We want a powered left hand for adults who have lost theirs below the elbow, together with the airy forearm socket that carries it. It's worked by the wearer's own muscle signals. Medium size comes first, about 200 a year of this size and side. We sell through prosthetics clinics, and their technicians have to be able to change a broken drive part with ordinary hand tools. We're a small prosthetics workshop: we have no nylon powder printer, and we can only look after one large moulding tool per size.

The hand should be at most 210 mm from wrist joint to middle fingertip, 90 mm across the knuckles without the thumb, and 60 mm thick at the palm. Hand and socket together: 750 g. It has to make a fist, a pinch, a key grip and a pointing finger, close within 1.2 s, press with at least 5 N at the index fingertip, and keep its grip without draining the battery. It carries 8 kg on hooked fingers in any attitude and 25 kg hanging straight down. The wrist bends at least 40 degrees each way, turns right round in steps of 10 degrees or less, and holds under the 8 kg. One charge lasts 8 hours with 250 full grips. People wear it outdoors, -5 to 45 °C, in rain and splashes, and will drop it from 1 m.

The limb is nearly round: 43 mm across at its end, 51 mm at 35 mm up and 59 mm at 85 mm up. It swells during the day, so the wearer must be able to adjust the fit with the other hand, and to take the hand off the socket without tools. The clinics already use a wireless muscle sensor, 27 x 18 x 8 mm with its own cell. Two of those must touch the skin.

The designer's answer:

## What the arm and fingers must carry

- 8 kg is 78.5 N and 25 kg is 245 N. I design for 80 N across the arm and 250 N along it.
- With the arm held out, the load hangs up to 129 mm ahead of the wrist axis (104 mm to the middle knuckle, 25 mm along the finger). 78.5 N x 0.129 m = 10.1 N m bends the wrist.
- With the wrist bent 45 degrees, the same load can twist the coupling: 78.5 N x 0.129 m x sin 45 = 7.2 N m.
- At 25 kg each finger takes 61 N, or 61 N x 25 mm = 1.5 N m at its knuckle. The drives must hold this but need not lift it.

## Finding room for the drives

| Choice | Alternative | Why the alternative loses |
|---|---|---|
| Motors in the palm, pulling tendons | Motors in the fingers | The motor is 38 mm long; the first segment has 27 mm between its joint bores |
| | Motors in the forearm | Tendons would cross a wrist that turns right round and comes apart |
| Motor above its screw | Motor in line with it | Adds 38 mm to a 190 mm hand: 228 mm against 210 |
| Four drives | Five | Another 13 mm lane and 20 g of motor; no grip asked for needs the little finger alone |
| Self-locking screw | Free-running screw | Needs a brake in every lane to hold a grip without current |
| Wrist set by hand | Powered wrist | 7.2 N m from a 0.062 N m gear motor needs a further 116:1, before losses |
| Two open frames on a soft liner | One closed shell | Cannot follow a swelling limb, and is hot |
| Printed resin shells | Milled aluminium | More than twice the density at the same wall |

Index, middle and thumb have their own drives; ring and little finger share one. That gives the pointing finger and the pinch. The thumb swings by hand to 0, 45 or 90 degrees, which saves another motor.

## Motor, screw and tendon

Each lane is 13 mm wide. From the palm upward lie the hatch, a 10 mm battery, the 11.1 mm actuator block with the screws, the 12 mm motors and the board. The palm is 52 mm thick over pad and button.

A 1:1 gear pair drives a 4 x 0.9 trapezoidal screw, whose brass nut pulls the tendon.

- Peak pull: 0.062 N m x 2π / 0.9 mm x about 27% efficiency = 116 N.
- Speed: 1780 rpm x 0.9 mm = 26.7 mm/s, so the 25 mm stroke takes 0.94 s.
- Locking: the lead angle is atan(0.9 / (π x 3.55)) = 4.6 degrees, so the screw holds at any friction above about 0.08.

A 684 ball bearing takes the pull before it reaches the gearhead.

| Axis | Needed | Available at peak, at the open end |
|---|---|---|
| Index knuckle | 5 N x 136 mm = 0.68 N m (the lever includes the coupled middle joint) | 116 N x 13.5 mm x 0.8 = 1.25 N m |
| Thumb | 5 N x 65 mm = 0.33 N m | 116 N x 9.7 mm x 0.72 = 0.81 N m |

The factors 0.8 and 0.72 are my estimates for friction in the tendon's guides.

## Fingers that give when knocked

Two crossed steel links bend the middle joint as the knuckle turns, so one tendon moves the whole finger. A spring opens it. A knock on its back only slackens the tendon and folds the finger. A push the other way meets two aluminium plates in the knuckle's fork, which land on the aluminium mount.

The fingers' tendons slide through polished bronze eyelets flared to a 4 mm radius. Each ends on a six-sided drum under one screw. Turned by one flat, the drum takes in π x 3.8 / 6 = 2 mm, so slack is taken up from outside.

The thumb's tendon runs through its hollow swing pivot, so swinging hardly changes its length. A hardened V-ridge and grooves hold each setting; the tendon's own pull presses them together.

## A wrist that locks through metal

For bending, a sprung plate lies in notches of two hardened sectors, with five settings over 90 degrees. At a 12.6 mm lever, 10.1 N m gives 800 N, or 400 N per sector. On 2.8 x 1.9 mm that is 75 MPa.

For turning, a pawl drops into a crown of 48 notches, 7.5 degrees apart. 7.2 N m at 18.1 mm is 400 N. The pawl slides in a groove of the aluminium spindle's flange, so the torque bypasses the resin around it. I estimate about 330 MPa in the crown's teeth, still to be tested, if the pawl's two leaves share the load. On one leaf it would be about 660 MPa, more than 7075 bears, so their fit has to be worked out first.

The hand's stud enters the socket and locks with a quarter turn. A sprung pin stops it turning back until a sunk slider is drawn.

## A socket that breathes and tightens

The liner is 2.5 mm TPU, thicker at its floor and rolled edge. Over it lie two 2.5 mm frames with triangular openings and 2.5 mm struts. A dial and a 0.8 mm cord draw them together. Eight M3 screws tie the frames to the receiver, 250 / 8 = 31 N each in a straight pull, so the liner does not carry the hand. Held out, 8 kg also bends this joint by 78.5 N x 0.16 m = 12.6 N m; the stress that puts into the frames' resin is not worked out yet. Foam collars press the sensors through windows onto the skin.

## Pieces and how 200 a year are made

| Pieces | Material | Process | What it asks of the shape |
|---|---|---|---|
| Palm, cover, segments, thumb, collar, frames | Resin | Resin printing | Metal bushes and inserts are bonded, not pressed; pivots are reamed |
| Liner | TPU | Moulding, one tool | Soft enough to peel off its core |
| Grip pads | Chloroprene | Pressed; palm pad cut | Barbed studs on the digits' pads |
| Gaskets, seals | Silicone | Laser cutting | Flat |
| Links; locks, sectors | Stainless 304; hardened 420 | Laser cutting | Flat profiles |
| Hinge pins, lead screws | Stainless 303 | Turning | Shoulders that locate |
| Knuckle mounts, coupling, spindle | Aluminium 7075-T6 | Milling, turning | Cutter radii in corners |
| Actuator block, receiver | Aluminium 6061-T6 | Milling, turning | The block's channels open upward |
| Bushes, eyelets | Phosphor bronze | Turning | Small collet parts |
| Nuts, gears, drums | Brass C360 | Milling, hobbing, turning | |
| Board carrier | PETG | Filament printing | Stands on end, so that its saddles are round |
| Springs | Stainless 301 | Coiling | Hooked or closed ends |
| Main board | FR4 | Reflow soldering | |

Bought: gear motors, bearings, a two-cell 0.5 Ah battery, charging socket, lacing dial, muscle sensors and fasteners.

## Power and wires

Each motor has one eight-wire lead to the board above it. The sensors talk by radio, so no wire crosses the wrist.

Listening takes 3 mA x 8 h = 24 mAh. In the motors, a full grip and release takes 4 x 0.55 A x 1.9 s plus 4 x 1.8 A x 0.1 s, about 1.35 mAh. The remaining 476 mAh gives about 350 grips.

## Building and mending it

1. Bond bushes, inserts and stop plates, and let them cure before any joint is pinned.
2. Build the actuator with its tendons knotted into the nuts.
3. Fit the thumb, lower the actuator in, then add battery, hatch and board.
4. Thread and screw on each finger; wind its tendon to length.
5. Fit cover and wrist, then couple the socket.

To change a tendon or motor, the cover and board come off first, and the tendons are untied from their drums. Then the tendon guide's screw and the block's screws come out, the actuator is lifted from the palm, the gears slip off their flats, and once the plate is unscrewed from the block the motors lift away with it. No bond is broken.

## Check against the brief

| Target | Verdict |
|---|---|
| Length 210 mm | Met: 190 mm at most |
| Width 90 mm, thickness 60 mm | Met: 81 and 52 mm |
| Mass 750 g | Missed: about 855 g estimated, and even without its four motors (80 g) it would stay over. 105 g must come off before release, unless your wearers can accept the weight. Which shells and metal pieces can be thinned for it and still carry 8 and 25 kg has to be worked out |
| Fist, pinch, key grip, pointing | The drives and thumb settings allow all four; how well the pads meet is to be tested. Ring and little finger always move together |
| Close in 1.2 s | 0.94 s calculated until the fingers are shut, to be timed on a low, cold battery; tightening to full force then adds 0.1 s a drive, 0.4 s for all four |
| 5 N at index fingertip | To be tested; about 9 N calculated with the finger open |
| Hold without current | To be tested; the 4.6 degree screw holds as long as the greased thread's friction stays above 0.08 |
| 8 kg in any attitude | To be tested; the bending lock calculates well, the turning lock only if both leaves of its pawl bear, and their loads end in resin |
| 25 kg hanging | To be tested; with the fingers shut, the shared nut holds 2 x 61 N x 25 / 21 = 145 N. Whether the socket's wings over the elbow keep it on the limb at 245 N is still to be calculated |
| Wrist bend and turn | Met: bends 45 degrees each way, turns in 7.5 degree steps |
| 8 hours, 250 grips | About 350 calculated; to be tested in the cold |
| -5 to 45 °C | To be tested; charging is allowed only from 0 °C |
| Rain and splashes | To be tested through the leak-test port; not for immersion |
| 1 m drop | Missed: a fall onto one fingertip can break the resin, and the tougher one has still to be picked |
| Limb, adjustment, sensors | Sizes met: the liner is about 43, 51 and 59 mm wide inside at the three heights. The dial can close two 2.4 mm gaps, 4.8 mm of girth; whether that covers the day's swelling, the other hand's reach to the dial, skin contact of the sensors and comfort to be tested |
| Hand off without tools | No tool needed; to be tested whether one hand can draw the slider and start the quarter turn |
| Mending with hand tools | Met: a drive comes out with screwdrivers and hexagon keys alone |

The thumb's detent relies on grease: washed dry, it becomes stiff to swing (0.8 N m instead of 0.25). How long the grease lasts in rain must be found, and a greasing interval set, before release. The resin is the main compromise. It suits the workshop, but it is brittle, so the most loaded joints have metal inside them. A shell cracked by a fall could still drop 8 or 25 kg on someone's foot, so before release palm, collar, fingers and frames need a tougher resin, picked by dropping whole hands with their sockets at -5 °C and then loading them at 45 °C, where such resins soften, until they break. It will probably bend more under the same load. The model still lacks both this tougher resin and the 105 g saving.

design.py (build123d, millimetres) builds the pieces and their assembly, and ends with product, the parts list, where each made piece names the folder of its shop programs. Part 1 of 4:

FILE: design.py
"""Left bionic hand with four tendon drives, lying beside its lattice forearm socket."""
import math
from bisect import bisect
from functools import cache

from build123d import *


# Hand frame: origin on the wrist's flexion axis, X to the fingertips, Y to the little finger, Z out of the back.
HAND = Pos(0, 0, 32.2) * Rot(0, 0, -90) * Rot(0, -2.5, 0)
# Socket frame: origin in the middle of the wrist face, X to the elbow.
SOCKET = Pos(-125.2, 26.4, 34.1) * Rot(0, 0, -97) * Rot(0, -2.5, 0) * Rot(4, 0, 0)
CUT, KEEP = Mode.SUBTRACT, Mode.INTERSECT
FAR = 60  # reaches past the piece
GAP = 0.3  # between printed faces that pass each other
PLAY = 0.1  # each side of a piece that slides into a printed pocket
LEAD_IN = 0.3
FIT = 0.03  # a reamed hole is this much under a pin that is pressed, and over one that is bonded or runs

# Palm
# x, thumb side, little side, crown from, crown to, crown height, knee height, belly from, belly to, belly height
PALM = [(10.5, -24, 25, -12, 10, 16.5, -9, -12, 12, -19), (21, -28, 33, -14, 12, 17.2, -18, -14, 24, -28.5),
        (34, -31.5, 38, -16.5, 13, 17.6, -20, -15, 29, -33), (50, -34.5, 41, -19.5, 13.5, 17.7, -20, -15, 30, -33.5),
        (65, -36.5, 42, -22.5, 14, 17.4, -19.5, -16, 33, -32.5), (79, -37.5, 42.3, -25, 13.5, 16.2, -16, -22, 39, -26),
        (92, -37.8, 42, -28, 13, 12.6, -10, -27, 38, -19.5), (107, -37.6, 40, -30, 12, 6, -8, -28, 35, -15)]
FACET_DROP = 9.5, 11.5  # crown to shoulder on the thumb side and the little side
PALM_RADII = 4, 14, 5, 9, 9, 9, 6, 5
PALM_WALL = 1.8
BELLY = -32.3
PARTING, SEAM = 4.5, 79  # the back cover lies above this height and behind this station
VISOR = [(2.4, 21, 15.4, 8.5), (PALM[0][0] + 0.5, 23, 16.3, 6.5)]  # x, width, height, corner
HOOD_W, HOOD_TOP, HOOD_R, HOOD_FRONT, HOOD_GAP = 20.6, 12, 8, 2.5, 0.8
HOOD_ROOTS = 15, 15.9, 15, 7.8  # height at which each knuckle ridge leaves the seam
# The blends between the ridges: y, and at each station x, half width, and the heights of one edge, the floor and the other edge
HOOD_BLENDS = {-15.7: [(85, 6.5, 14.5, 14.4, 14.7), (94, 4.2, 13.6, 12.7, 13.7), (103, 2.4, 12.2, 11.3, 12.2)],
               3.6: [(85, 6.5, 14.7, 14.2, 14.1), (94, 4.4, 13.5, 12.3, 12.6), (103, 2.5, 11.6, 10.2, 10.7)]}
OPENING = [(19.5, -24.3), (67.8, -24.3), (67.8, -32.5), (75, -32.5), (75, 24), (72, 30), (56, 30), (53, 35.5), (40, 34.5), (29, 30.6), (19.5, 27.6)]
COVER_FLANGE, COVER_HOLLOWS = 2.5, [((13.5, 25), (-13.5, 13.5)), ((70, SEAM - GAP - PALM_WALL), (-28, 22))]  # above the flange that presses the gasket
GASKET_OFF, GASKET_W, GASKET_T, GROOVE_W, GROOVE_DEEP = 1.9, 1.5, 1.5, 2.4, 1.15
COVER_SCREWS, COVER_SCREW_L = [(61.4, -31.5, 7.7), (63, 36.2, 5.7)], 6  # x, y, seat height
REAR_SCREWS, REAR_SCREW_L, REAR_NUT_Z = [(14.4, -17.5, 7.7), (14.4, 17.5, 7.7)], 16, -6  # their nuts lie under the thin place beside the collar's cheeks
INSERT_D, INSERT_SEAT = 3.5, 3.6  # a bonded M2 insert over its knurl, and its hole
NUTS = {2: (4, 1.6), 3: (5.5, 2.4)}  # ISO 4032: across flats, height
SMALL_SINK = 4.68  # takes an ISO 10642 M2 head 0.1 under the face
TEST_PORT, PORT_DEEP = (72.5, -0.5), 1.2  # screw plug for the leak test, on the thumb side
ARCH = [(15, -9), (25, -3), (40, -0.7), (56, -0.7), (66, -3), (73, -8), (77, -13)]
LIP_D, SIDE_SEAM_D = 1.5, 0.7
BUTTON_AT, BUTTON_D, BEZEL_D, BEZEL_BORE, BEZEL_TOP, BEZEL_H = (55, 3), 10, 13, 10.5, 18.2, 2.4
BUTTON_FLANGE_D, BUTTON_FLANGE_T, BUTTON_STEM_D, STEM_FOOT = 15, 1, 3.5, 10
BUTTON_HOLLOW = 1.6  # leaves a crown that a finger presses in
LAMP_AT, LAMP_L, LAMP_W, LAMP_Z = (41, 3), 8, 4, (13, 18)
PALM_PAD = 49, 7.5, 27, 34, 1.5  # x, y, length, width, thickness
BATTERY, BATTERY_AT, FOAM_T = (30, 37, 10), (47.5, 6, -29.5), 1.2
HATCH, HATCH_T, HATCH_R, HATCH_TRACK, SILL = (46.6, 46), 2, 6, 2, -28  # the gasket's track lies that far in from its edge
CHARGE_AT, CHARGE_D, CHARGE_L = (49, 41, -13), 7, 5

# Fingers: knuckle axis, splay, tilt, and which set of segments
FINGERS = {"index": ((100, -25.5, 2.5), -3, 1, "long"), "middle": ((104, -6.5, 2), 0, 2.2, "long"),
           "ring": ((99, 12.3, 0), 1, 0.5, "long"), "little": ((91.5, 31, -5.5), 0, -1, "short")}
FIRST_L = {"long": 42, "short": 37}
OUTER_L = {"long": (24.5, 19.5), "short": (21, 16)}  # to the fixed bend, and on to the tip
TIP_BEND, TIP_R = 23, 3
KNUCKLE_POSE, KNUCKLE_OPEN, KNUCKLE_SHUT, MIDDLE_POSE = 18, 5, 87, 6
FINGER_W, FINGER_R, BARREL_R, CHEEK_R, TONGUE_R = 17, 5.4, 10, 6.8, 5.5
FIRST_H, FIRST_R = (18, 17, 16.4), (6.6, 6.4, 5)  # height and corner at a third, two thirds and the end
PALM_FRONT = -10.5
FINGER_ROOM = [(HOOD_FRONT, 20), (HOOD_FRONT, 4), (-6, 4), (PALM_FRONT, -5), (PALM_FRONT, -FAR), (FAR, -FAR), (FAR, 20)]
SIDE_CHEEK = [(-20, 10), (HOOD_FRONT + 0.1, 10), (HOOD_FRONT + 0.1, 3), (3.4, -3.8), (-6.5, -3.8), (PALM_FRONT + 0.2, -9.5), (-20, -9.5)]
SIDE_CHEEKS = {"index": -12.8, "little": 11.8}  # how far out each lies where it leaves the palm's side
FORK_W, TONGUE_W, BARREL_BORE_R = 10.2, 9.8, 8.9
ROOT_GROOVES = [((0.2, 6.6, 8.75), (8, 6.4, 8.1), 1.2), ((2.2, 4.5, 9.8), (7.5, 4.4, 9.2), 0.9)]  # ends and width; two on each shoulder of a first segment
LINE_W, LINE_DEEP = 0.6, 0.3  # the fine lines on the digits
CHEEK_RING_R, THUMB_RING_R, SIDE_ARC = 5.2, 5.8, (14, 7.5)  # lines round the pivots, and centre and radius of the one on a first segment's side
NAIL_LINE_Z, NAIL_DIMPLE, NAIL_DIMPLE_D = (3.8, 2.8, 0.6), 0.45, 2.4  # the line round an outer segment at root, bend and tip; the dimple's place along the tip
SEAM_ANGLE, SHOULDER_ANGLE = 112, {"long": 103.1, "short": 102.4}  # degrees about the middle joint; the two meet when the finger is open
# A plate inside each cheek of the knuckle's fork lands on a shoulder of the mount, so that a push on an open finger goes through metal
STOP_T, STOP_X, STOP_Z, STOP_LAND = 1.2, (-10.3, -6.6), -1.5, (-8.5, -5.4)  # the shoulder's ends and height, and the ends of the plate's edge on it
# x, z and corner radius of the plate's other edges: it clears the link's sweep, and lies on the tunnel's floor
STOP_BLADE = [(-8.7, 1.2, 6), (-6.6, 5.6, 0.6), (-5.2, 5.6, 0.2), (-5.2, 3.3, 2), (0.4, 3.3, 3), (3.8, 1.3, 3), (22, -2.3, 0.6), (22, -4.8, 0.6), (7.6, -4.8, 3), (2, -6.3, 3), (-1, -6.3, 3)]
BARREL_END, MOUNT_NECK = 170, 169  # angles; the barrel's thin wall stays 4 degrees off the mount's neck
TUNNEL, FLOOR_END, TENDON_Z = (-4.8, 6.7), 8.5, -5.6
PIN_D, PIN_L, BUSH_D, BUSH_L, KNUCKLE_BUSH_L = 3, 16, 4, 10, 7.6
PIN_JOURNAL_D = PIN_D - FIT
PIN_SEAT_D, PIN_SEAT_L, PIN_SPIGOT, PIN_THREAD, PIN_RELIEF, PIN_KEY = 5, 2.8, 0.8, 2, (1.5, 1.1), 2  # a hinge pin screws into the cap opposite
CAP_D, CAP_SEAT_D, CAP_T, CAP_RING = 7.4, 8, 1, (4.2, 5.4)
LINK_PIN_D, LINK_PIN_L, LINK_HOLE, LINK_T, LINK_W, LINK_EYE_D, LINK_Y = 2, 9.9, 2.03, 1.2, 2.4, 4.2, 3.8  # the pins float between the cheeks
LINK_ROOT, LINK_END = (6.3, 30), (5.7, -68)  # radius and angle of the link's pins on mount and outer segment
ROOT_PIN_WAY = 1.8, -10  # the root pin's way in lies so far off its track, where it comes only with the hinge pins out
PLUG_D, PLUG_T = 2.4, 1.5  # shuts a pin's blind hole
ANCHOR_BACK, ANCHOR_Z, ANCHOR_L, RETURN_D, RETURN_SLOT = 8, 2.2, 14, 5, 5.2
RETURN_WIRE, THUMB_RETURN_D, THUMB_SLOT = {"long": 0.7, "short": 0.65, "thumb": 0.6}, 4.6, 4.8
MOUNT_T, MOUNT_HUB_R, MOUNT_EYE_Z, MOUNT_SLOT_X, TAIL_X, TAIL_Z = 7.4, 3.7, -5.6, 2.7, (-16.5, -9.8), (-8.6, 3.2)
# A mount's foot is screwed to the palm on each side of the finger's middle; it leans, so that a driver passes under the finger
FOOT_W, FOOT_T, FOOT_Z, FOOT_KNEE, FOOT_LEAN, FOOT_CHAMFER = 16.4, 3.5, (-17, -10.2), -11, 20, 1.5
FOOT_SCREW_Y, FOOT_SCREW_DOWN, FOOT_HOLE, FOOT_INSERT = 5.6, 3.5, 2.7, (4, 5.7)
TENDON_D, TENDON_HOLE, TENDON_WAY, BEND_R = 0.8, 1, 1.6, 4  # a tendon slides round no less than BEND_R
SEAL_D, SEAL_SEAT, SEAL_DEEP = 3.3, 3, 4.5
EYELET_D, EYELET_L, EYELET_BORE, EYELET_HEAD_D, EYELET_HEAD_T, EYELET_X = 2, 2, 1.1, 4.2, 3, 12
KNUCKLE_EYE_D, KNUCKLE_FLARE = 3.5, 2.6
FINGER_WAY = (1.4, -3), 3.3, (10.4, -6.8), (17, 1.6)  # the tendon goes under a round (centre, radius) and over a lip to its drum
DRUM_FLATS, DRUM_FLANGE, DRUM_D, DRUM_BORE, DRUM_Y, DRUM_TIE_R = 6, 1.5, 3, 2.1, (-2.1, 3.4), 2.3
DRUM_GROOVE = 5.6  # the tendon passes the drum's flanges in a groove that reaches so far along its run
PAD_STUD_D, PAD_BARB_D, PAD_STUD_H = 3, 3.8, 3
PAD_START, PAD_Z, PAD_TIP_Z = 10.5, -2.8, -1.2
KEY_PLATE, KEY_PLATE_T = [(3.4, 5), (16.5, -1), (15.5, -3), (-1, -7), (-4.6, -5), (-2.5, -2)], 0.8

# Thumb: it swings about a hub along X, and flexes about a pivot THUMB_ARM out from that hub
HUB_Y, HUB_Z, HUB_D, HUB_X = -32.5, -16, 12, (25, 63)
THUMB_X, THUMB_ARM, THUMB_SWUNG, THUMB_POSE = 46, 18, 100, 38
THUMB_SWING, THUMB_OPEN, THUMB_SHUT = 90, 55, -5
THUMB_L = 38, 27
THUMB_TONGUE_R, THUMB_CHEEK_R = 8.6, 10.3
# distance from the hub, rear, front, thickness
THUMB_BASE = [(0, -20.5, 10.5, 11), (7, -20.5, 10.6, 14.6), (13, -17.5, 10.7, 16.6), (19, -13, 10.8, 17.2), (24, -10.5, 10.6, 16.8), (29, -7, 8, 13)]
THUMB_HOOK, THUMB_ANCHOR = (6.2, 110), (-16.8, -11)
THUMB_WAY, THUMB_PAD_START = ((9, -3.7), 4.5, (18.6, -7.1), (21, 1.6)), 24
HEEL_ANGLE, HEEL_R = 135, 12  # where the open thumb's spur lands on its base
SHEAVE_X, SHEAVE_R, SHEAVE_D, SHEAVE_W = 6.6, 3.3, 7.8, 3
HUB_PIN_D, HUB_PIN_X, HUB_LOCK_X, HUB_LIFT, BAY_END = 6, (14, 31), 19.5, 1.5, 64.3
QUILL_D, QUILL_X, QUILL_BORE, QUILL_SEAT = 4.5, (58.8, 67.8), 1.3, 1.7  # the hollow front pivot
QUILL_L = QUILL_X[1] - QUILL_X[0]
QUILL_HEAD_D, QUILL_ASIDE = 5.1, 0.25  # its way in begins so far inboard and up, which spares the belly's wall
GUIDE_D, GUIDE_WALL, GUIDE_R, GUIDE_X = 2, 0.4, 4.5, (66.2, 72.2)
GUIDE_SCREW = 72.6, 7.7, -14  # its head keeps the guide tube in its two seats
# The hub's ring has a V-groove for each setting. Spring and tendon press it onto the ridge of a fixed plate: the harder the grip, the firmer the hold.
# It is packed with waterproof PTFE grease and turns at 0.25 N m; washed dry it takes 0.8 N m.
DETENT_STEPS, DETENT_V, DETENT_DEEP, RIDGE_H = (0, THUMB_SWING / 2, THUMB_SWING), 90, 1.4, 1.3
DETENT_RING_L, DETENT_SQUARE, DETENT_SQUARE_R, DETENT_SOCKET = 6, 8, 1.6, 3.5
DETENT_PLATE_X, DETENT_ARMS, DETENT_ARM_W = (63.2, 65.7), [(9, -80), (7.5, 35)], 4
DETENT_SPRING_D, DETENT_SPRING_WIRE, DETENT_SPRING_L = 5.7, 1.1, 15.5

# Actuator block: four lanes, each a gear motor above a lead screw
LANES = {"index": -16, "middle": -3, "thumb": 10, "ring": 23}
GEAR_MODULE, GEAR_TEETH, GEAR_W, GEAR_BACKLASH, GEAR_X = 0.5, 23, 3, 0.08, 21.2
GEAR_BORE, GEAR_FLAT, SHAFT_D, SHAFT_FLAT = 3, 1.2, 2.98, 1.18  # D-shaped seats; the flats are measured from the axis
GEAR_PAD_D = 6  # the gears slip onto their seats, and a greased pad of the palm's rear wall keeps each one on
MOTOR_Z = -1.5
SCREW_Z = MOTOR_Z - GEAR_MODULE * GEAR_TEETH
MOTOR_D, MOTOR_L, MOTOR_BOSS_D, MOTOR_HOLES, GEARHEAD_L = 12, 38, 5, 9, 12
BLOCK_X, BLOCK_Y, BLOCK_Z = (27.5, 67.5), (-22.5, 29.5), (-18.7, -7.6)
CHANNEL_X, CHANNEL_W, CHANNEL_R, RELIEF_D, RELIEF_INSET = (33.2, 65.5), 10.1, 1.6, 1.8, 0.8
RELIEFS = [(x, y + side) for y in LANES.values() for side in (RELIEF_INSET - CHANNEL_W / 2, CHANNEL_W / 2 - RELIEF_INSET)
           for x in (CHANNEL_X[0] + RELIEF_INSET, CHANNEL_X[1] - RELIEF_INSET)]  # let the nuts run into the corners
PLATE_T, PLATE_TOP, PLATE_SCREW_Z = 1.5, 5.7, -9.9
BEARING_BORE, BEARING_D, BEARING_W, COLLAR_D, COLLAR_T = 4, 9, 4, 5.2, 0.8  # BEARING 684
LEAD_D, LEAD_PITCH, JOURNAL_D = 4, 0.9, 2.49  # a trapezoidal thread, as coarse as a tap of this size comes
NUT_L, NUT_W, NUT_H, NUT_EYE, NUT_CORNER, KNOT_D, KNOT_L = 4.5, 10, 7, 3.6, 0.8, 3, 2.4
PRONG_L, PRONG_AT, PRONG_SLOT = 5.5, (2.9, 0.8), 2.5  # a shoe that keeps a nut with one tendon from cocking
STROKE, THUMB_STROKE = 25, 12  # of tendon, from open to shut
RATED_PULL, PEAK_PULL, NUT_SPEED = 34, 116, 26.7  # N and mm/s: 0.018 and 0.062 N m, 1780 rpm, 27% (thread 0.34, spur gears 0.92, nut's guide 0.88)
FINGER_GUIDING, THUMB_GUIDING = 0.8, 0.72  # share of the pull that the tendon's guides pass on
NUT_OPEN = {lane: CHANNEL_X[1] - NUT_L - GAP - (PRONG_L if lane == "thumb" else 0) for lane in LANES}
RIBS = [(LANES["index"] + LANES["middle"]) / 2, (LANES["middle"] + LANES["thumb"]) / 2, (LANES["thumb"] + LANES["ring"]) / 2]
BLOCK_SCREWS = [(x, y) for x in (29.5, 65.5) for y in RIBS[::2]]
LEDGE_T, LEDGE_TOP = 3, -16.6  # takes the tendons' pull from the block's front
CARRIER_X, CARRIER_Z, CARRIER_PILOT, CARRIER_SCREWS = (BLOCK_X[0], 63.5), (1.2, 5.7), 1.6, [(y, 3.4) for y in RIBS[::2]]
BOARD_X, BOARD_Y, BOARD_Z, BOARD_T, BOARD_R, BOARD_HOLE = (21, 65), (-22.5, 25), 6, 1, 1, 2.4
BOARD_SCREWS = [(46, RIBS[0]), (32, RIBS[1]), (35, RIBS[2])]
MOTOR_SOCKETS = {"index": -16.4, "middle": -4.6, "thumb": 7.2, "ring": 19}
MOTOR_PINS = "M{}_H1", "M{}_H2", "M{}_H3", "+3V3_HALL", "GND", "M{}_U", "M{}_V", "M{}_W"
BATTERY_SOCKET, CHARGER_SOCKET = (44.5, 16), (28.6, 20.5)  # their mouths

# Wrist
WRIST_D, WRIST_REAR, WRIST_NOSE, WRIST_RELIEF, WRIST_FLEX = 46, -19, (1, 18), 108, 45
WRIST_TONGUE_W, WRIST_TONGUE_R, WRIST_CHEEK_R, WRIST_CHEEK_Y = 22, 10.5, 12, 19
AXLE_D, AXLE_BORE, AXLE_Y, STEM_D, STEM_END, STEM_TAP = 6, 3.2, (-18, WRIST_CHEEK_Y), 3, -25.3, 5.6  # the wrist button's stem slides in the hollow axle
SECTOR_R, SECTOR_ROOT, SECTOR_T, SECTOR_NOTCHES, SECTOR_TANG = 14, 11, 2, 5, (17, -11, -1)
LOCK_T, LOCK_STROKE, LOCK_END, LOCK_TANG, LOCK_TANG_END = 2, 2.5, 13.5, (-10, -6), -20.5
LOCK_PLAY, LOCK_SPARE, LOCK_NECK = 0.25, 0.6, (-18.1, -16.1)  # in a notch, and each side of a freed sector
DOME_D, DOME_Y = 23.8, (21.5, 26.5)
LOCK_SPRING_D, LOCK_SPRING_WIRE, LOCK_SPRING_L, LOCK_SPRING_X = 4, 0.45, 7, -16.8
PAWL_ANGLE, PAWL_T, PAWL_STROKE, PAWL_FOOT, PAWL_TAB, PAWL_TOP = 42, 1.2, 2, 12, (-17, -13), 21  # two leaves with a spacer between
# The pawl slides in a groove of the spindle's flange, so that the wrist's torque goes through metal
PAWL_GROOVE_W, PAWL_GROOVE_DEEP, PAWL_GROOVE_END, PAWL_GROOVE_R, PAWL_TOOTH_H = 3.8, 2.2, 8, 1.6, 1.8
PAWL_ROOM = 0.5  # in the collar, each side of the pawl and its button, which lean under load
KEY_L, KEY_W, KEY_H, KEY_SLOT = 10, 6, 5.2, 2  # the lock button
SPINDLE_D, SPINDLE_T, SPINDLE_JOURNAL, SPINDLE_FILLET, SPINDLE_L, SPINDLE_TAP = 33, 3, 13.94, 1, 17.1, 6
SPINDLE_HOLES_R, SPINDLE_ANGLES, SPINDLE_SINK, COLLAR_NUT_AT = 12, (0, 45, 135, 180, 225), 7.12, 4
WRIST_BUSH_D, WRIST_BUSH_BORE, WRIST_BUSH_L = 16.04, 14, 12.8
# The coupling, measured back from the collar's rear face
RING_D, RING_FROM, RING_TO, RING_CHAMFER, CROWN_D, CROWN_FLOOR = 43, 0.3, 5.5, 1, 35, 3.05
TEETH, TOOTH_GAP, TOOTH_ROOT_R, TOOTH_FLOOR = 48, 1.5, 19.5, 2.6
STUD_D, STUD_BORE, STUD_SEAT, STUD_POCKET_D, STUD_END, STUD_LEAD = 23.95, 16, 17, 18.4, 22, 1
STUD_GROOVE, STUD_GROOVE_D = (15.3, 17.8), 21  # two flats as deep as the groove make a bayonet of the stud's head
LATCH_R, LATCH_HOLE = 15.8, 3.1

# Socket
# x, near side, far side, top, bottom of the frames' outside
SOCKET_ROWS = [(0, -23, 23, 23, -23), (20, -27, 27, 27, -27), (55, -30.5, 31, 30.5, -32), (106, -33.5, 36, 32.5, -37.8), (161, -38, 42, 33.5, -43),
               (195, -39.5, 39, 31, -53), (232, -37, 29, 20.5, -67)]
# Trim line at the elbow, with a wing over each condyle: angle from the top, x
LINER_TRIM = [(0, 221), (20, 218), (40, 216), (60, 215), (80, 213), (96, 211), (108, 206), (117, 200), (124, 193), (132, 183), (143, 164), (156, 146), (168, 134),
              (180, 129), (192, 133), (204, 144), (217, 161), (228, 179), (236, 192), (243, 203), (252, 214), (264, 223), (280, 229), (300, 230), (320, 228), (340, 225), (360, 221)]
FRAME_T, LINER_T, SOCKET_GAP, FRAME_SHORT = 2.5, 3, 0.4, 1.5
LINER_BODY_T = 2.5  # it thickens toward its rolled edge
CUFF_L, CUFF_SCREW_X, CUFF_SEAT_R, CUFF_SCREWS = 11, 6, 23, {"upper": (-42, -14, 14, 42), "lower": (85, 150, 210, 275)}  # the frames are screwed to the receiver
SKIRT_START, BEAD_X, BEAD_D = CUFF_L + 0.5, (11.3, 14.3), 37.6  # the frames shut the liner's bead into the receiver's groove
SPLIT_ANGLES, SPLIT_X, SPLIT_W = (56, 104), 136, 2.4  # the gap between the frames, which the cord closes; it steps down before the wings
LATTICE_ROW, LATTICE_ROUND, LATTICE_START, STRUT, OPENING_R = 11, 18, 26, 2.5, 0.9
FRAME_SCREWS = {"upper": [(64, -41), (64, 30), (152, -32), (152, 22)], "lower": [(48, 140), (48, 220), (140, 125), (140, 235)]}
ROUND_PADS = [(200, -37, 12, 0.4), (174, -47, 8, 0.4), (204, -72, 10, 1.2), (102, -28, 6, 0.4), (198, 72, 9, 1.2)]  # x, angle, diameter, height of the dome
CHANNEL_DASHES, CHANNEL_BACK, CHANNEL_RIB = [(1, 19), (21, 40), (42, 58), (60, 72)], 8.2, (2.2, 0.6)  # a groove, with a rib on the rim's side
RIM_SLOTS, RIM_SLOT_BACK, RIM_SLOT = (17, 48, 57, 69, 78), 2.9, (1.8, 4.4)
WING_EYE_ANGLE, WING_EYE_BACK, WING_EYE_D, WING_EYE_HOLE = 87, 6, 8, 2.4
TOP_SLOT_AT, TOP_SLOT = (204.5, 22), (3.5, 7)
SENSOR_AT, SENSOR, SENSOR_NECK = (177, 73), (27, 18, 8), (23, 10, 4.2)
# A sensor's flange lies in a rebate of the liner, and a foam collar under the frame presses it there and onto the skin
SENSOR_FLANGE, SENSOR_SOLE, SENSOR_SHOULDER, ELECTRODE_H = 1, (23, 12), -4.3, 0.5
SENSOR_COLLAR, SENSOR_SEAT = (27, 14.4, 3), -2.1  # the collar is squeezed by 27%, and gives until the flange meets the frame
SENSOR_GAP, SENSOR_MOUTH, SENSOR_PAD = 1.2, -0.6, (-1.8, 1)
FRAME_SEAT, FRAME_BOSS = -0.2, -1.6  # depths of a frame screw's head and of the liner's boss
BOSS_RAMP = 8, 18  # as the lower frame slides on, the liner's bosses reach their seats along these
CORD_X, CORD_HOLES, CORD_D = 114, (38, 64), 0.8
DIAL_ANGLE, DIAL_D, DIAL_BASE_H, DIAL_H = 122, 22, 3, 6
FLUTES, FLUTE_W, VENT_D, VENT_X = 12, 7.5, 2, range(38, 123, 21)
RECEIVER_D, RECEIVER_L, RECEIVER_BORE = 40, 16, 24
RECEIVER_MOUTH, RECEIVER_TAP, RECEIVER_ANGLES = 0.8, 6.8, [180 - angle for angles in CUFF_SCREWS.values() for angle in angles]
RECEIVER_LIPS, RECEIVER_THROAT = (10, 12.2), 21.4  # a quarter turn puts the stud's head behind them
RECEIVER_POCKETS, RECEIVER_POCKET = [(15.4, angle) for angle in (-116.5, -62.5, 62.5, 116.5)], (5, 12)  # drilled from behind, between the screws, for lightness
LINER_FLOOR = RECEIVER_L + LINER_T  # the stud's end presses into this soft floor, which takes up the bayonet's play
LATCH_D, LATCH_L, LATCH_NOSE_D, LATCH_NOSE, LATCH_SCREW_AT, LATCH_STROKE = 4, 8, 3, 2, 5, 2.3  # a pin that keeps the bayonet from turning
SLIDER, SLIDER_STEM, SLIDER_TOP = (8, 7), (5, 3.8), 22.6  # it lies sunk in the lower frame and is drawn toward the elbow


def polar(radius, angle):
    return radius * math.cos(math.radians(angle)), radius * math.sin(math.radians(angle))


def rod(a, b, d, mode=Mode.ADD):
    """A cylinder from a to b."""
    way = Vector(b) - Vector(a)
    add(Solid.make_cylinder(d / 2, way.length, Plane(a, z_dir=way)), mode=mode)


def brick(xs, ys, zs, mode=Mode.ADD):
    """A box between two values on each axis."""
    spans = [sorted(pair) for pair in (xs, ys, zs)]
    add(Solid.make_box(*(hi - lo for lo, hi in spans), Plane(tuple(lo for lo, hi in spans))), mode=mode)


def sink(at, way, d, depth):
    """A 90 degree countersink, d across at its mouth."""
    add(Solid.make_cone(d / 2, d / 2 - depth, depth, Plane(at, z_dir=way)), mode=CUT)


def both(size):
    return -size / 2, size / 2


def outline(points, radii=0):
    """A flat face through points, its corners rounded by one radius or by one each."""
    points = [Vector(p) for p in points]
    radii = radii if isinstance(radii, (tuple, list)) else [radii] * len(points)
    corners = []
    for before, p, after, r in zip(points[-1:] + points, points, points[1:] + points, radii):
        u, v = (before - p).normalized(), (after - p).normalized()
        half = math.radians(u.get_angle(v)) / 2
        corners.append((p + u * (r / math.tan(half)), p + (u + v).normalized() * (r / math.sin(half) - r), p + v * (r / math.tan(half))) if r else (p,))
    edges = []
    for corner, following in zip(corners, corners[1:] + corners):
        edges += [Edge.make_three_point_arc(*corner)] if len(corner) > 1 else []
        edges.append(Edge.make_line(corner[-1], following[0]))
    face = Face(Wire(edges))
    return face if face.normal_at().Z >= 0 else -face


def across(shape, ys, mode=Mode.ADD):
    """Extrudes a side view (x, z) between two values of y."""
    extrude(Plane.XZ.offset(-min(ys)) * shape, amount=max(ys) - min(ys), dir=(0, 1, 0), mode=mode)


def upright(shape, zs, mode=Mode.ADD):
    """Extrudes a plan (x, y) between two heights."""
    extrude(Plane.XY.offset(zs[0]) * shape, amount=zs[1] - zs[0], dir=(0, 0, 1), mode=mode)


def lengthwise(shape, xs, mode=Mode.ADD):
    """Extrudes an end view (y, z) between two values of x."""
    extrude(Plane.YZ.offset(xs[0]) * shape, amount=xs[1] - xs[0], dir=(1, 0, 0), mode=mode)


def turned(points, mode=Mode.ADD):
    """Revolves a half section (radius, z) about Z."""
    revolve(Plane.XZ * outline(points), Axis.Z, mode=mode)


def oblong(length, width, radius=None, at=(0, 0)):
    """A rectangle with round corners; without a radius its ends are round."""
    corners = [(at[0] + u * length / 2, at[1] + v * width / 2) for u, v in ((-1, -1), (1, -1), (1, 1), (-1, 1))]
    return outline(corners, min(length, width) / 2 - 0.1 if radius is None else radius)


def hexagon(flats, at=(0, 0)):
    """Its corners point along X."""
    return outline([Vector(at) + polar(flats / math.sqrt(3), angle) for angle in range(0, 360, 60)])


def smooth(rows, x):
    """The row at x on a smooth curve through rows, whose first value is their x."""
    k = min(max(bisect([r[0] for r in rows], x) - 1, 0), len(rows) - 2)
    before, a, b, after = rows[max(k - 1, 0)], rows[k], rows[k + 1], rows[min(k + 2, len(rows) - 1)]
    h = b[0] - a[0]
    t = (x - a[0]) / h
    return [(1 + 2 * t) * (1 - t) ** 2 * a[i] + t * t * (3 - 2 * t) * b[i]
            + t * (1 - t) * h * ((1 - t) * (b[i] - before[i]) / (b[0] - before[0]) - t * (after[i] - a[i]) / (after[0] - a[0])) for i in range(1, len(a))]


def side_point(point, y=0):
    return point[0], y, point[1]


def cross_hole(point, ys, d):
    rod(side_point(point, ys[0]), side_point(point, ys[1]), d, CUT)


def side_line(centre, radius, width):
    """What a fine ring takes from both sides of a digit that is so wide."""
    ring = Face(Wire.make_circle(radius + LINE_W / 2), [Wire.make_circle(radius - LINE_W / 2)])
    return [Solid.extrude(Plane.XZ.offset(out * (width / 2 - LINE_DEEP)) * (Pos(centre) * ring), (0, -out, 0)) for out in (-1, 1)]


def spot(frame, *point):
    return (frame * Pos(*point)).position


def way(frame, *direction):
    return spot(frame, *direction) - frame.position


# Frames of the moving parts, in the hand's frame
ALONG_X, ALONG_Y, BACKWARD, DOWNWARD = Rot(0, 90, 0), Rot(-90, 0, 0), Rot(0, -90, 0), Rot(180, 0, 0)
SIZE = {name: size for name, (_, _, _, size) in FINGERS.items()}
MOUNT = {name: Pos(at) * Rot(0, 0, splay) * Rot(0, tilt, 0) for name, (at, splay, tilt, _) in FINGERS.items()}
FIRST = {name: MOUNT[name] * Rot(0, KNUCKLE_POSE, 0) for name in FINGERS}
OUTER = {name: FIRST[name] * Pos(FIRST_L[SIZE[name]], 0, 0) * Rot(0, MIDDLE_POSE, 0) for name in FINGERS}
BASE = Pos(THUMB_X, HUB_Y, HUB_Z) * Rot(THUMB_SWUNG, 0, 0) * Pos(0, 0, THUMB_ARM)
THUMB = BASE * Rot(0, -THUMB_POSE, 0)
HUB = Pos(0, HUB_Y, HUB_Z) * Plane.YZ.location
DETENT_RING = HUB * Pos(0, 0, HUB_X[1] - DETENT_RING_L)
DETENT_PLATE = HUB * Pos(0, 0, DETENT_PLATE_X[1]) * DOWNWARD
FOOT_SCREWS = [Pos(TAIL_X[1], y, FOOT_KNEE) * Rot(0, 90 + FOOT_LEAN, 0) * Pos(FOOT_SCREW_DOWN, 0, 0) for y in both(2 * FOOT_SCREW_Y)]  # in a mount's frame
SHEAVE_AT = SHEAVE_X, SHEAVE_R - THUMB_ARM
PAWL = Rot(PAWL_ANGLE, 0, 0)
REAR = Pos(WRIST_REAR, 0, 0) * BACKWARD
# Where each tendon leaves the actuator block
TENDON_Y = {"index": LANES["index"] - NUT_EYE, "middle": LANES["middle"] - NUT_EYE, "thumb": LANES["thumb"] - NUT_EYE,
            "ring": LANES["ring"] - NUT_EYE, "little": LANES["ring"] + NUT_EYE}
GUIDE_SPAN = math.hypot(TENDON_Y["thumb"] - HUB_Y, SCREW_Z - HUB_Z)


def tendon_run(name):
    """A place where a finger's tendon bends into its mount, whose Z points back along the straight run to the block."""
    start = spot(MOUNT[name], TAIL_X[0] + KNUCKLE_FLARE / 2, 0, MOUNT_EYE_Z)
    return Plane(start, z_dir=Vector(BLOCK_X[1] + KNUCKLE_FLARE / 2, TENDON_Y[name], SCREW_Z) - start).location


def link_length(size):
    end = Vector(polar(LINK_END[0], LINK_END[1] - MIDDLE_POSE)) + (FIRST_L[size], 0)
    return (end - polar(LINK_ROOT[0], LINK_ROOT[1] + KNUCKLE_POSE)).length


# The return springs, over the pins that their hooks go round
ROOT_PIN = polar(LINK_ROOT[0], LINK_ROOT[1] + KNUCKLE_POSE)
ANCHOR = {size: (length - ANCHOR_BACK, ANCHOR_Z) for size, length in FIRST_L.items()}
RETURN_L = {size: math.dist(anchor, ROOT_PIN) + LINK_PIN_D for size, anchor in ANCHOR.items()}
THUMB_RETURN_L = math.dist(THUMB_ANCHOR, polar(THUMB_HOOK[0], THUMB_HOOK[1] + THUMB_POSE)) + LINK_PIN_D


# ---------------------------------------------------------------- Palm
@cache
def palm_body(wall=0):
    """The faceted back and round belly as one loft; with a wall, the room inside."""
    sections = []
    for x, y0, y1, crown0, crown1, top, knee, belly0, belly1, belly in PALM:
        slant = 0.4 * wall
        points = [(crown0 + slant, top - wall), (crown1 - slant / 2, top - wall), (y1 - wall, top - FACET_DROP[1] - 1.6 * slant), (y1 - wall, knee + slant),
                  (belly1 - slant, belly + wall), (belly0 + slant, belly + wall), (y0 + wall, knee + slant), (y0 + wall, top - FACET_DROP[0] - 1.4 * slant)]
        slim = 0.3 if x > SEAM + 20 else 1
        if not wall or x < SEAM + 20:
            sections.append(Plane.YZ.offset(x) * outline(points, [(r - wall) * slim for r in PALM_RADII]))
    with BuildPart() as body:
        loft(sections)
        brick((0, 2 * FAR), (-FAR, FAR), (-FAR, BELLY + wall), CUT)
    return body.part


def rim_band(width):
    """The gasket's track round the opening of the drive compartment."""
    edge = outline(OPENING, 3.2).outer_wire()
    return Face(edge.offset_2d(GASKET_OFF + width / 2), [edge.offset_2d(GASKET_OFF - width / 2)])


def hatch_outline(out=0):
    return oblong(HATCH[0] + 2 * out, HATCH[1] + 2 * out, HATCH_R + out, BATTERY_AT[:2])


def hatch_band(width):
    """The gasket's track round the battery's bay and the block's screws."""
    return Face(hatch_outline(width / 2 - HATCH_TRACK).outer_wire(), [hatch_outline(-width / 2 - HATCH_TRACK).outer_wire()])


def wrist_clearance():
    """Room for the collar's two cheeks."""
    for side in (-1, 1):
        cross_hole((0, 0), (side * WRIST_TONGUE_W / 2, side * FAR), 2 * (WRIST_CHEEK_R + GAP))


def knuckle_hood(name, root):
    """The ridge that runs from the seam to the arch over one knuckle."""
    x, y, z = FINGERS[name][0]
    with BuildPart() as hood:
        loft([Plane.YZ.offset(SEAM + 0.5) * oblong(HOOD_W - 2, 20, HOOD_R + 1, (0.93 * y, root - 10)),
              MOUNT[name] * (Plane.YZ.offset(HOOD_FRONT + 1) * oblong(HOOD_W, 20, HOOD_R, (0, HOOD_TOP - 10)))])
    return hood.part


def hood_blend(y, stations):
    sections = []
    for x, half, *heights in stations:
        arc = [(x, y + out * half, z) for out, z in zip((-1, 0, 1), heights)]
        sections.append(Wire([Edge.make_three_point_arc(*arc), *Wire.make_polygon([arc[2], (x, y, PARTING), arc[0]], close=False).edges()]))
    return Solid.make_loft(sections)


def on_foot(z, behind=0):
    """The side point at a height on the leaning face of a mount's foot, or so far behind it."""
    square, lean = polar(1, FOOT_LEAN)
    return TAIL_X[1] + ((z - FOOT_KNEE) * lean - behind) / square, z


def foot_face(play=0):
    """End view (y, z) of a mount's foot."""
    half, low, high = FOOT_W / 2 + play, FOOT_Z[0] - play, FOOT_Z[1] + play
    side = [(half - FOOT_CHAMFER, low), (half, low + FOOT_CHAMFER), (half, high)]
    return outline(side + [(-y, z) for y, z in reversed(side)])


def foot_pocket():
    with BuildPart() as pocket:
        across(outline([(TAIL_X[0], TAIL_Z[0]), on_foot(TAIL_Z[0], FOOT_T), on_foot(-20, FOOT_T), (0, -20), (0, 0)], (0, 1.6, 0, 0, 0)), both(FAR))
        lengthwise(foot_face(PLAY), (-FAR, 0), KEEP)
    return pocket.part


@cache
def knuckle_cradle():
    """All that is cut from the chassis for one finger, in its mount's frame."""
    reach = BARREL_R + HOOD_GAP
    with BuildPart() as insert_seat:  # two ring grooves key the epoxy
        r, floor = (FOOT_INSERT[0] + PLAY) / 2, -FOOT_T - FOOT_INSERT[1] - 2 * PLAY
        turned([(0, floor), (r, floor), *[(r + out, floor + z + up) for z in (0.6, 2.4) for out, up in ((0, 0), (GAP, 0.8), (0, 1.1))], (r, 1 - FOOT_T), (0, 1 - FOOT_T)])
    with BuildPart() as cradle:
        cross = outline([(0, -FINGER_W / 2 - GAP), (reach, -FINGER_W / 2 - GAP), (reach, FINGER_W / 2 + GAP), (0, FINGER_W / 2 + GAP)], (0, FINGER_R + 1, FINGER_R + 1, 0))
        revolve(cross, Axis.Y)
        lengthwise(oblong(FINGER_W + 2 * GAP + 0.1, 2 * reach + 0.1, FINGER_R + 1), (-1, HOOD_FRONT + 1))
        across(outline(FINGER_ROOM), both(HOOD_W + 0.4))
        top, sole, instep = TAIL_Z[1] + PLAY, FOOT_Z[0] - PLAY, FOOT_Z[1] + PLAY
        across(outline([(TAIL_X[0], top), (TAIL_X[0], TAIL_Z[0]), on_foot(TAIL_Z[0], FOOT_T), on_foot(sole, FOOT_T), (0, sole), (0, top)], (0, 0, 1.6, 0, 0, 0)), both(TONGUE_W + 2 * PLAY))
        add(foot_pocket())
        brick((PALM_FRONT - 0.5, 0), both(TONGUE_W + 1), (instep - 1, TAIL_Z[1] + 2))  # lead-in
        add([place * insert_seat.part for place in FOOT_SCREWS])
    return cradle.part


def side_cheek(name):
    """The palm's side runs on over the outer knuckle's pivot."""
    out, wide = math.copysign(1, SIDE_CHEEKS[name]), abs(SIDE_CHEEKS[name])
    sections = []
    for x, y, edge, top in ((-19, wide - 0.8, 7, 7.4), (PALM_FRONT, wide, 7.4, 8.6), (4, 11.3, 8.5, 8.8)):  # its top edge runs out in the hood
        points = [(edge - 0.6, top - 0.4), (edge + 0.7, top - 2.3), (9.6, top - 5), (9.6, -10), (y - 0.5, -10), (y, 2), (edge, top)]
        sections.append(Plane.YZ.offset(x) * outline([(out * u, v) for u, v in points], (0, 0, 0, 0, 0, 12, 0)))
    with BuildPart() as cheek:
        loft(sections)
        across(outline(SIDE_CHEEK, (0, 0, 0, 3.5, 3, 0, 0)), both(FAR), KEEP)
    return cheek.part


def thumb_recess():
    """The arched bay in which the thumb base swings."""
    reach = HUB_D / 2 + 0.4
    with BuildPart() as recess:
        with BuildSketch(Plane.XZ.offset(-HUB_Y - reach)):
            with BuildLine():
                Spline(*ARCH)
                Polyline(ARCH[-1], (ARCH[-1][0], HUB_Z), (ARCH[0][0], HUB_Z), ARCH[0])
            make_face()
        extrude(amount=FAR)
        brick((BAY_END, 2 * FAR), (-2 * FAR, 0), (-FAR, FAR), CUT)
        flank = [(HUB_Y + reach + 0.1, HUB_Z + 2), (HUB_Y + 11.5, HUB_Z - 13), (HUB_Y + 16, HUB_Z - 30), (-FAR, HUB_Z - 30), (-FAR, HUB_Z + 2)]
        lengthwise(outline(flank), (HUB_X[0] - HUB_LIFT, THUMB_X + THUMB_CHEEK_R + 0.9))
        rod((HUB_X[0] - HUB_LIFT, HUB_Y, HUB_Z), (BAY_END, HUB_Y, HUB_Z), 2 * reach - 0.2)
        brick((THUMB_X, BAY_END), (-FAR, HUB_Y + 1), (-FAR, HUB_Z + 1))
    return recess.part


def thumb_lug():
    """The rear bearing of the thumb's hub, faired into the heel of the palm."""
    sections = []
    for x, r in ((HUB_PIN_X[0], HUB_D / 2 - 1.6), (HUB_PIN_X[0] + 3, HUB_D / 2 - 0.7), (HUB_X[0] - HUB_LIFT, HUB_D / 2)):
        corners = [(HUB_Y - r, HUB_Z + 0.7 * r), (HUB_Y - r, HUB_Z - r), (-12, HUB_Z - r), (-18, HUB_Z + 10 + r)]
        sections.append(Plane.YZ.offset(x) * outline(corners, (r, 0.95 * r, 0, 0)))
    with BuildPart() as lug:
        loft(sections)
    return lug.part


def compartment_ways():
    """All that is cut into the drive compartment's walls: gasket grooves, the battery's bay, and the holes for tendons, screws and sockets."""
    flats, high = NUTS[2]
    with BuildPart() as ways:
        upright(rim_band(GROOVE_W), (PARTING - GROOVE_DEEP, PARTING))
        upright(hatch_outline(PLAY), (-FAR, BELLY + HATCH_T))
        upright(hatch_band(GROOVE_W), (BELLY, BELLY + HATCH_T + GROOVE_DEEP))
        upright(oblong(BATTERY[0] + 2 * GAP, BATTERY[1] + 2 * GAP, 0, BATTERY_AT[:2]), (BELLY, SILL + 1))
        for x, y in BLOCK_SCREWS:
            rod((x, y, -FAR), (x, y, BLOCK_Z[0]), 2.3)
        # each tendon leaves through a seal that lies square to it
        for run in map(tendon_run, FINGERS):
            rod(run.position, spot(run, 0, 0, SEAL_DEEP), SEAL_SEAT)
            rod(run.position, spot(run, 0, 0, 14), TENDON_WAY)
        for x, y, seat in COVER_SCREWS:
            rod((x, y, min(PARTING - 4, seat - COVER_SCREW_L) - 0.6), (x, y, PARTING), INSERT_SEAT)
        rod(GUIDE_SCREW, Vector(GUIDE_SCREW) - (0, 0, 4.6), INSERT_SEAT)
        for x, y, seat in REAR_SCREWS:
            rod((x, y, seat - REAR_SCREW_L - 0.8), (x, y, PARTING), 2.3)
            brick((0, x + 0.6 * flats), (y - flats / 2 - PLAY, y + flats / 2 + PLAY), (REAR_NUT_Z - high - 2 * PLAY, REAR_NUT_Z))
        rod(side_point(TEST_PORT, -FAR), side_point(TEST_PORT, smooth(PALM, TEST_PORT[0])[0] + PORT_DEEP), 4.4)
        rod(side_point(TEST_PORT, -FAR), side_point(TEST_PORT, -30), INSERT_SEAT)
        rod(Vector(CHARGE_AT) + (0, 2, 0), Vector(CHARGE_AT) - (0, CHARGE_L, 0), CHARGE_D + 2 * PLAY)
    return ways.part

def make_palm_chassis():
    side = lambda x: smooth(PALM, x)[0]
    with BuildPart() as room:
        upright(outline(OPENING, 3.2), (-FAR, PARTING + 1))
        brick((OPENING[0][0], 72), (0, FAR), (-FAR, PARTING - 6.8))
        brick((OPENING[0][0], 30), (0, BLOCK_Y[1] + 0.5), (-FAR, PARTING - 2.2))
        brick((QUILL_X[1], 2 * QUILL_X[1] - QUILL_X[0] + 0.6), (HUB_Y - QUILL_D / 2 - GAP, 0), (-FAR, PARTING - 9))
        brick((OPENING[0][0], 30), (OPENING[0][1], 0), (-FAR, PARTING - 2.2))
        brick((OPENING[3][0] - 4, SEAM + 0.5), (-29, 22), (-FAR, PARTING - 3))
        add(palm_body(PALM_WALL), mode=KEEP)
        flank = [(OPENING[0][1] - 0.4, HUB_Z + 3.5), (BLOCK_Y[0] - PLAY, BLOCK_Z[0] - GAP), (-21.3, BLOCK_Z[0] - GAP), (-17.5, BELLY)]  # the back of the thumb's bay
        lengthwise(outline([(-FAR, flank[0][1]), *flank, (-FAR, BELLY)]), (0, QUILL_X[1]), CUT)
        # what stays standing: the hatch's sill, two bulkheads under the block, and the ledge before it with its ribs
        upright(hatch_outline(1), (-FAR, SILL), CUT)
        bay = BATTERY[0] / 2 + GAP
        for xs in ((BLOCK_X[0], BATTERY_AT[0] - bay), (BATTERY_AT[0] + bay, BLOCK_X[1])):
            brick(xs, both(FAR), (-FAR, BLOCK_Z[0]), CUT)
        brick((BLOCK_X[1], BLOCK_X[1] + LEDGE_T), (BLOCK_Y[0], FAR), (-FAR, LEDGE_TOP), CUT)
        for y in RIBS:
            brick((BLOCK_X[1], 2 * FAR), (y - LEDGE_T / 2, y + LEDGE_T / 2), (-FAR, LEDGE_TOP), CUT)
        # bosses for the inserts, and the pads behind the gears
        bosses = [MOUNT[name] * place * DOWNWARD * Solid.make_cylinder(FOOT_INSERT[0] / 2 + 1.6, FOOT_T + FOOT_INSERT[1] + 1.4) for name in FINGERS for place in FOOT_SCREWS]
        bosses.append(Pos(GUIDE_SCREW) * DOWNWARD * Pos(0, 0, GAP) * Solid.make_cylinder(INSERT_D, -BELLY))
        pad = Solid.make_cone(GEAR_PAD_D / 2 + 2, GEAR_PAD_D / 2, 2, Plane.YZ.offset(GEAR_X - GAP - 2))
        add(bosses + [Pos(0, y, z) * pad for y in LANES.values() for z in (MOTOR_Z, SCREW_Z)], mode=CUT)
    with BuildPart() as chassis:
        add(palm_body())
        for name, root in zip(FINGERS, HOOD_ROOTS):
            add(knuckle_hood(name, root))
        add([hood_blend(*blend) for blend in HOOD_BLENDS.items()])
        brick((0, SEAM), (-FAR, FAR), (PARTING, FAR), CUT)
        loft([Plane.XY.offset(BELLY + HATCH_T / 2) * hatch_outline(1.1), Plane.XY.offset(BLOCK_Z[0] - 1) * hatch_outline(2.4)])
        rod((SEAM - GAP / 2, side(SEAM), ARCH[-1][1]), (SEAM - GAP / 2, side(SEAM), PARTING + 1), SIDE_SEAM_D, CUT)
        # knuckles
        add([place * knuckle_cradle() for place in MOUNT.values()], mode=CUT)
        add(MOUNT["ring"] * Pos(0, 1, 0) * foot_pocket(), mode=CUT)  # it opens into the little finger's room
        for name, out in SIDE_CHEEKS.items():
            extrude(MOUNT[name] * (Plane.XZ * outline(FINGER_ROOM)), amount=20, dir=way(MOUNT[name], 0, out, 0).normalized(), mode=CUT)
            add(MOUNT[name] * side_cheek(name))
        # thumb bay with its lip and rear lug
        add(thumb_recess(), mode=CUT)
        lip = Edge.make_spline([Vector(x, side(x) + 0.15, z + 1) for x, z in ARCH])
        sweep(Face(Wire.make_circle(LIP_D / 2, Plane(lip @ 0, z_dir=lip % 0))), lip)
        add(thumb_lug())
        rod((HUB_PIN_X[0] - 1, HUB_Y, HUB_Z), (HUB_X[0], HUB_Y, HUB_Z), HUB_PIN_D + FIT, CUT)
        rod((HUB_LOCK_X, HUB_Y, -FAR), (HUB_LOCK_X, HUB_Y, 0), LINK_PIN_D + PLAY, CUT)
        rod((HUB_X[1], HUB_Y, HUB_Z), (DETENT_PLATE_X[1] + QUILL_L + GAP, HUB_Y, HUB_Z), QUILL_HEAD_D + PLAY, CUT)
        rod(*[(QUILL_X[1] + x, HUB_Y + QUILL_ASIDE, HUB_Z + QUILL_ASIDE) for x in (0, QUILL_L + GAP)], QUILL_HEAD_D + PLAY, CUT)
        extrude(DETENT_PLATE * detent_outline(PLAY / 2), amount=4.4, dir=(-1, 0, 0), mode=CUT)
        # wrist tongue
        across(outline([(0, WRIST_TONGUE_R), (0, -WRIST_TONGUE_R), (12, -14), (12, PARTING), (10, PARTING), (10, WRIST_TONGUE_R)]), both(WRIST_TONGUE_W))
        rod((0, -WRIST_TONGUE_W / 2, 0), (0, WRIST_TONGUE_W / 2, 0), 2 * WRIST_TONGUE_R)
        wrist_clearance()
        cross_hole((0, 0), both(FAR), AXLE_D + FIT)
        for out in (-1, 1):
            brick((0, SECTOR_TANG[0] + GAP), (out * WRIST_TONGUE_W / 2, out * (WRIST_TONGUE_W / 2 + SECTOR_T + GAP)), (SECTOR_TANG[1] - PLAY, SECTOR_TANG[2] + PLAY), CUT)
        # drive compartment
        add(room.part, mode=CUT)
        for run in map(tendon_run, ("ring", "little")):
            rod(spot(run, 0, 0, SEAL_DEEP - 0.9), spot(run, 0, 0, SEAL_DEEP + 0.8), SEAL_SEAT + 2)
        add(compartment_ways(), mode=CUT)
    return chassis.part


def make_back_cover():
    with BuildPart() as room:
        upright(outline(OPENING, 3.2), (PARTING - 1, FAR))
        for xs, ys in COVER_HOLLOWS:
            brick(xs, ys, (PARTING + COVER_FLANGE, FAR))
        add(palm_body(PALM_WALL), mode=KEEP)
    with BuildPart() as visor:  # slides under the collar when the wrist bends back
        loft([Plane.YZ.offset(x) * oblong(wide, 2 * top, corner) for x, wide, top, corner in VISOR])
        brick(both(FAR), both(FAR), (-FAR, WRIST_TONGUE_R + GAP), CUT)
    with BuildPart() as cover:
        add(palm_body())
        brick((0, SEAM - GAP), (-FAR, FAR), (PARTING, FAR), KEEP)
        add(room.part, mode=CUT)
        wrist_clearance()
        add(visor.part)
        rod((*BUTTON_AT, BEZEL_TOP - BEZEL_H - 0.3), (*BUTTON_AT, BEZEL_TOP - 1.5), BUTTON_FLANGE_D + 1)  # flat seat of the membrane
        rod((*BUTTON_AT, 0), (*BUTTON_AT, FAR), BEZEL_D + 2 * PLAY, CUT)
        upright(oblong(LAMP_L + 2 * PLAY, LAMP_W + 2 * PLAY, at=LAMP_AT), (0, FAR), CUT)
        for x, y, seat in COVER_SCREWS + REAR_SCREWS:
            rod((x, y, 0), (x, y, FAR), 2.4, CUT)
            rod((x, y, seat), (x, y, FAR), 4.3, CUT)
    return cover.part


def make_cover_gasket():
    with BuildPart() as gasket:
        upright(rim_band(GASKET_W), (0, GASKET_T))
    return gasket.part


def make_battery_hatch():
    """Bridges the battery from bulkhead to bulkhead, so that a load on the palm goes round it."""
    with BuildPart() as hatch:
        upright(hatch_outline(), (0, HATCH_T))
        for x, y in BLOCK_SCREWS:
            rod((x, y, 0), (x, y, HATCH_T), 2.3, CUT)
            sink((x, y, 0), (0, 0, 1), SMALL_SINK, 1.3)
    return hatch.part


def make_hatch_gasket():
    with BuildPart() as gasket:
        upright(hatch_band(GASKET_W), (0, GASKET_T))
    return gasket.part


def make_button_rim():
    inner, outer, high = BEZEL_BORE / 2, BEZEL_D / 2, BEZEL_H + 0.3
    with BuildPart() as rim:
        turned([(inner, 0), (outer, 0), (outer, high - LEAD_IN), (outer - LEAD_IN, high), (inner, high)])
    return rim.part


def make_grip_button():
    """Key and sealing membrane in one; z = 0 is the membrane's bonded face."""
    key, stem, flange, high = BUTTON_D / 2, BUTTON_STEM_D / 2, BUTTON_FLANGE_D / 2, BEZEL_H + 0.3
    foot = STEM_FOOT - (BEZEL_TOP - high)
    with BuildPart() as button:
        turned([(0, foot), (stem, foot), (stem + 0.3, BUTTON_HOLLOW), (key - 1, BUTTON_HOLLOW), (key - 0.6, -BUTTON_FLANGE_T), (flange, -BUTTON_FLANGE_T), (flange, 0),
                (key, 0), (key - 0.1, high - 0.3), (key - 1, high + 0.1), (0, high + 0.3)])
    return button.part


def make_lamp_window():
    with BuildPart() as window:
        upright(oblong(LAMP_L, LAMP_W), (0, LAMP_Z[1] - LAMP_Z[0]))
        chamfer(window.faces().sort_by(Axis.Z)[0].edges() + window.faces().sort_by(Axis.Z)[-1].edges(), LEAD_IN)
    return window.part


def make_palm_pad():
    with BuildPart() as pad:
        upright(oblong(PALM_PAD[2], PALM_PAD[3], 7), (0, PALM_PAD[4]))
    return pad.part


def make_battery_pad():
    with BuildPart() as pad:
        upright(oblong(*BATTERY[:2], 1), (0, FOAM_T))
    return pad.part


# ---------------------------------------------------------------- Fingers and thumb
def pivot_seats(x):
    """The bores for a hinge pin's shoulder and for its cap, with a seat for each head."""
    cross_hole((x, 0), both(FAR), PIN_SEAT_D + FIT)
    for out in (-1, 1):
        cross_hole((x, 0), (out * PIN_L / 2, out * FAR), CAP_SEAT_D)


def first_segment(size):
    length, half = FIRST_L[size], FINGER_W / 2
    stations = zip((0, length / 3, 2 * length / 3, length + CHEEK_R + 1), (2 * BARREL_R, *FIRST_H), (FINGER_R, *FIRST_R))
    seam = [Vector(polar(r, SEAM_ANGLE)) + (length, 0) for r in (CHEEK_R - 1, 15)]
    with BuildPart() as beyond_cheeks:
        across(outline([*seam, (FAR, 15), (FAR, -15), (length - FLOOR_END, -15), (length - FLOOR_END, -8.1), (length - 1, 0.2 - CHEEK_R)]), both(FAR))
        cross_hole((length, 0), both(FAR), 2 * CHEEK_R)
    with BuildPart() as arcs:
        add(side_line((SIDE_ARC[0], 0), SIDE_ARC[1], FINGER_W))
        brick((0, SIDE_ARC[0]), both(FAR), both(FAR), CUT)
    with BuildPart() as segment:
        loft([Plane.YZ.offset(x) * oblong(FINGER_W, high, corner) for x, high, corner in stations])
        revolve(Plane.YZ * outline([(-half, 0), (half, 0), (half, -BARREL_R), (-half, -BARREL_R)], (0, 0, FINGER_R, FINGER_R)), Axis.Y, 180)
        add(beyond_cheeks.part, mode=CUT)
        for *ends, wide in ROOT_GROOVES:
            for out in (-1, 1):
                rod(*[(x, out * y, z) for x, y, z in ends], wide, CUT)
        add([*side_line((length, 0), CHEEK_RING_R, FINGER_W), *arcs.solids()], mode=CUT)
        # the knuckle's fork
        fork = both(FORK_W)
        cross_hole((0, 0), fork, 2 * BARREL_BORE_R)
        across(outline([(0, 0), polar(15, BARREL_END), (-15, -15), (FLOOR_END, -15), (FLOOR_END, 0)]), fork, CUT)
        # the tunnel, and the middle joint's fork, whose roof comes down to meet the outer segment's shoulder
        across(outline([(0, TUNNEL[0]), (length, TUNNEL[0]), (length, TONGUE_R - 0.6), (length - 5, TONGUE_R - 0.6), (length - 14, TUNNEL[1]), (0, TUNNEL[1])]), fork, CUT)
        rod((0, 0, LINK_ROOT[0]), side_point(ANCHOR[size]), RETURN_SLOT + 0.1, CUT)  # the spring at its highest
        cross_hole((length, 0), fork, 2 * (TONGUE_R + GAP))
        across(outline([(length, 0), seam[1], (FAR, 15), (FAR, -15), (length - FLOOR_END, -15), (length - FLOOR_END, 0)]), fork, CUT)
        # the tendon's duct, with a seat for an eyelet at each end
        brick((FLOOR_END, length - FLOOR_END), both(EYELET_HEAD_D + 1.6), (TENDON_Z, TENDON_Z + EYELET_HEAD_D / 2 + 0.8))
        rod((0, 0, TENDON_Z), (length, 0, TENDON_Z), EYELET_D + PLAY, CUT)
        for xs in ((0, EYELET_X), (length - EYELET_X, length)):
            rod(*[(x, 0, TENDON_Z) for x in xs], EYELET_HEAD_D + PLAY, CUT)
        pivot_seats(0)
        pivot_seats(length)
        cross_hole(ANCHOR[size], (-ANCHOR_L / 2 - 0.3, FAR), LINK_PIN_D + PLAY)
        cross_hole(tuple(Vector(ROOT_PIN) + polar(*ROOT_PIN_WAY)), (0, FAR), LINK_PIN_D + 2 * PLAY)  # the links' root pin goes in here
    return segment.part


def make_first_segment():
    return first_segment("long")


def make_little_first_segment():
    return first_segment("short")


def make_stop_plate():
    """Drawn as the side view (x, z) about the knuckle's axis."""
    land = [Vector(x, STOP_Z).rotate(Axis.Z, KNUCKLE_OPEN) for x in reversed(STOP_LAND)]
    with BuildPart() as plate:
        with BuildSketch():
            add(outline(land + [corner[:2] for corner in STOP_BLADE], [2.5, 0.2] + [corner[2] for corner in STOP_BLADE]))
            Circle(PIN_D / 2, mode=CUT)
        extrude(amount=STOP_T)
    return plate.part
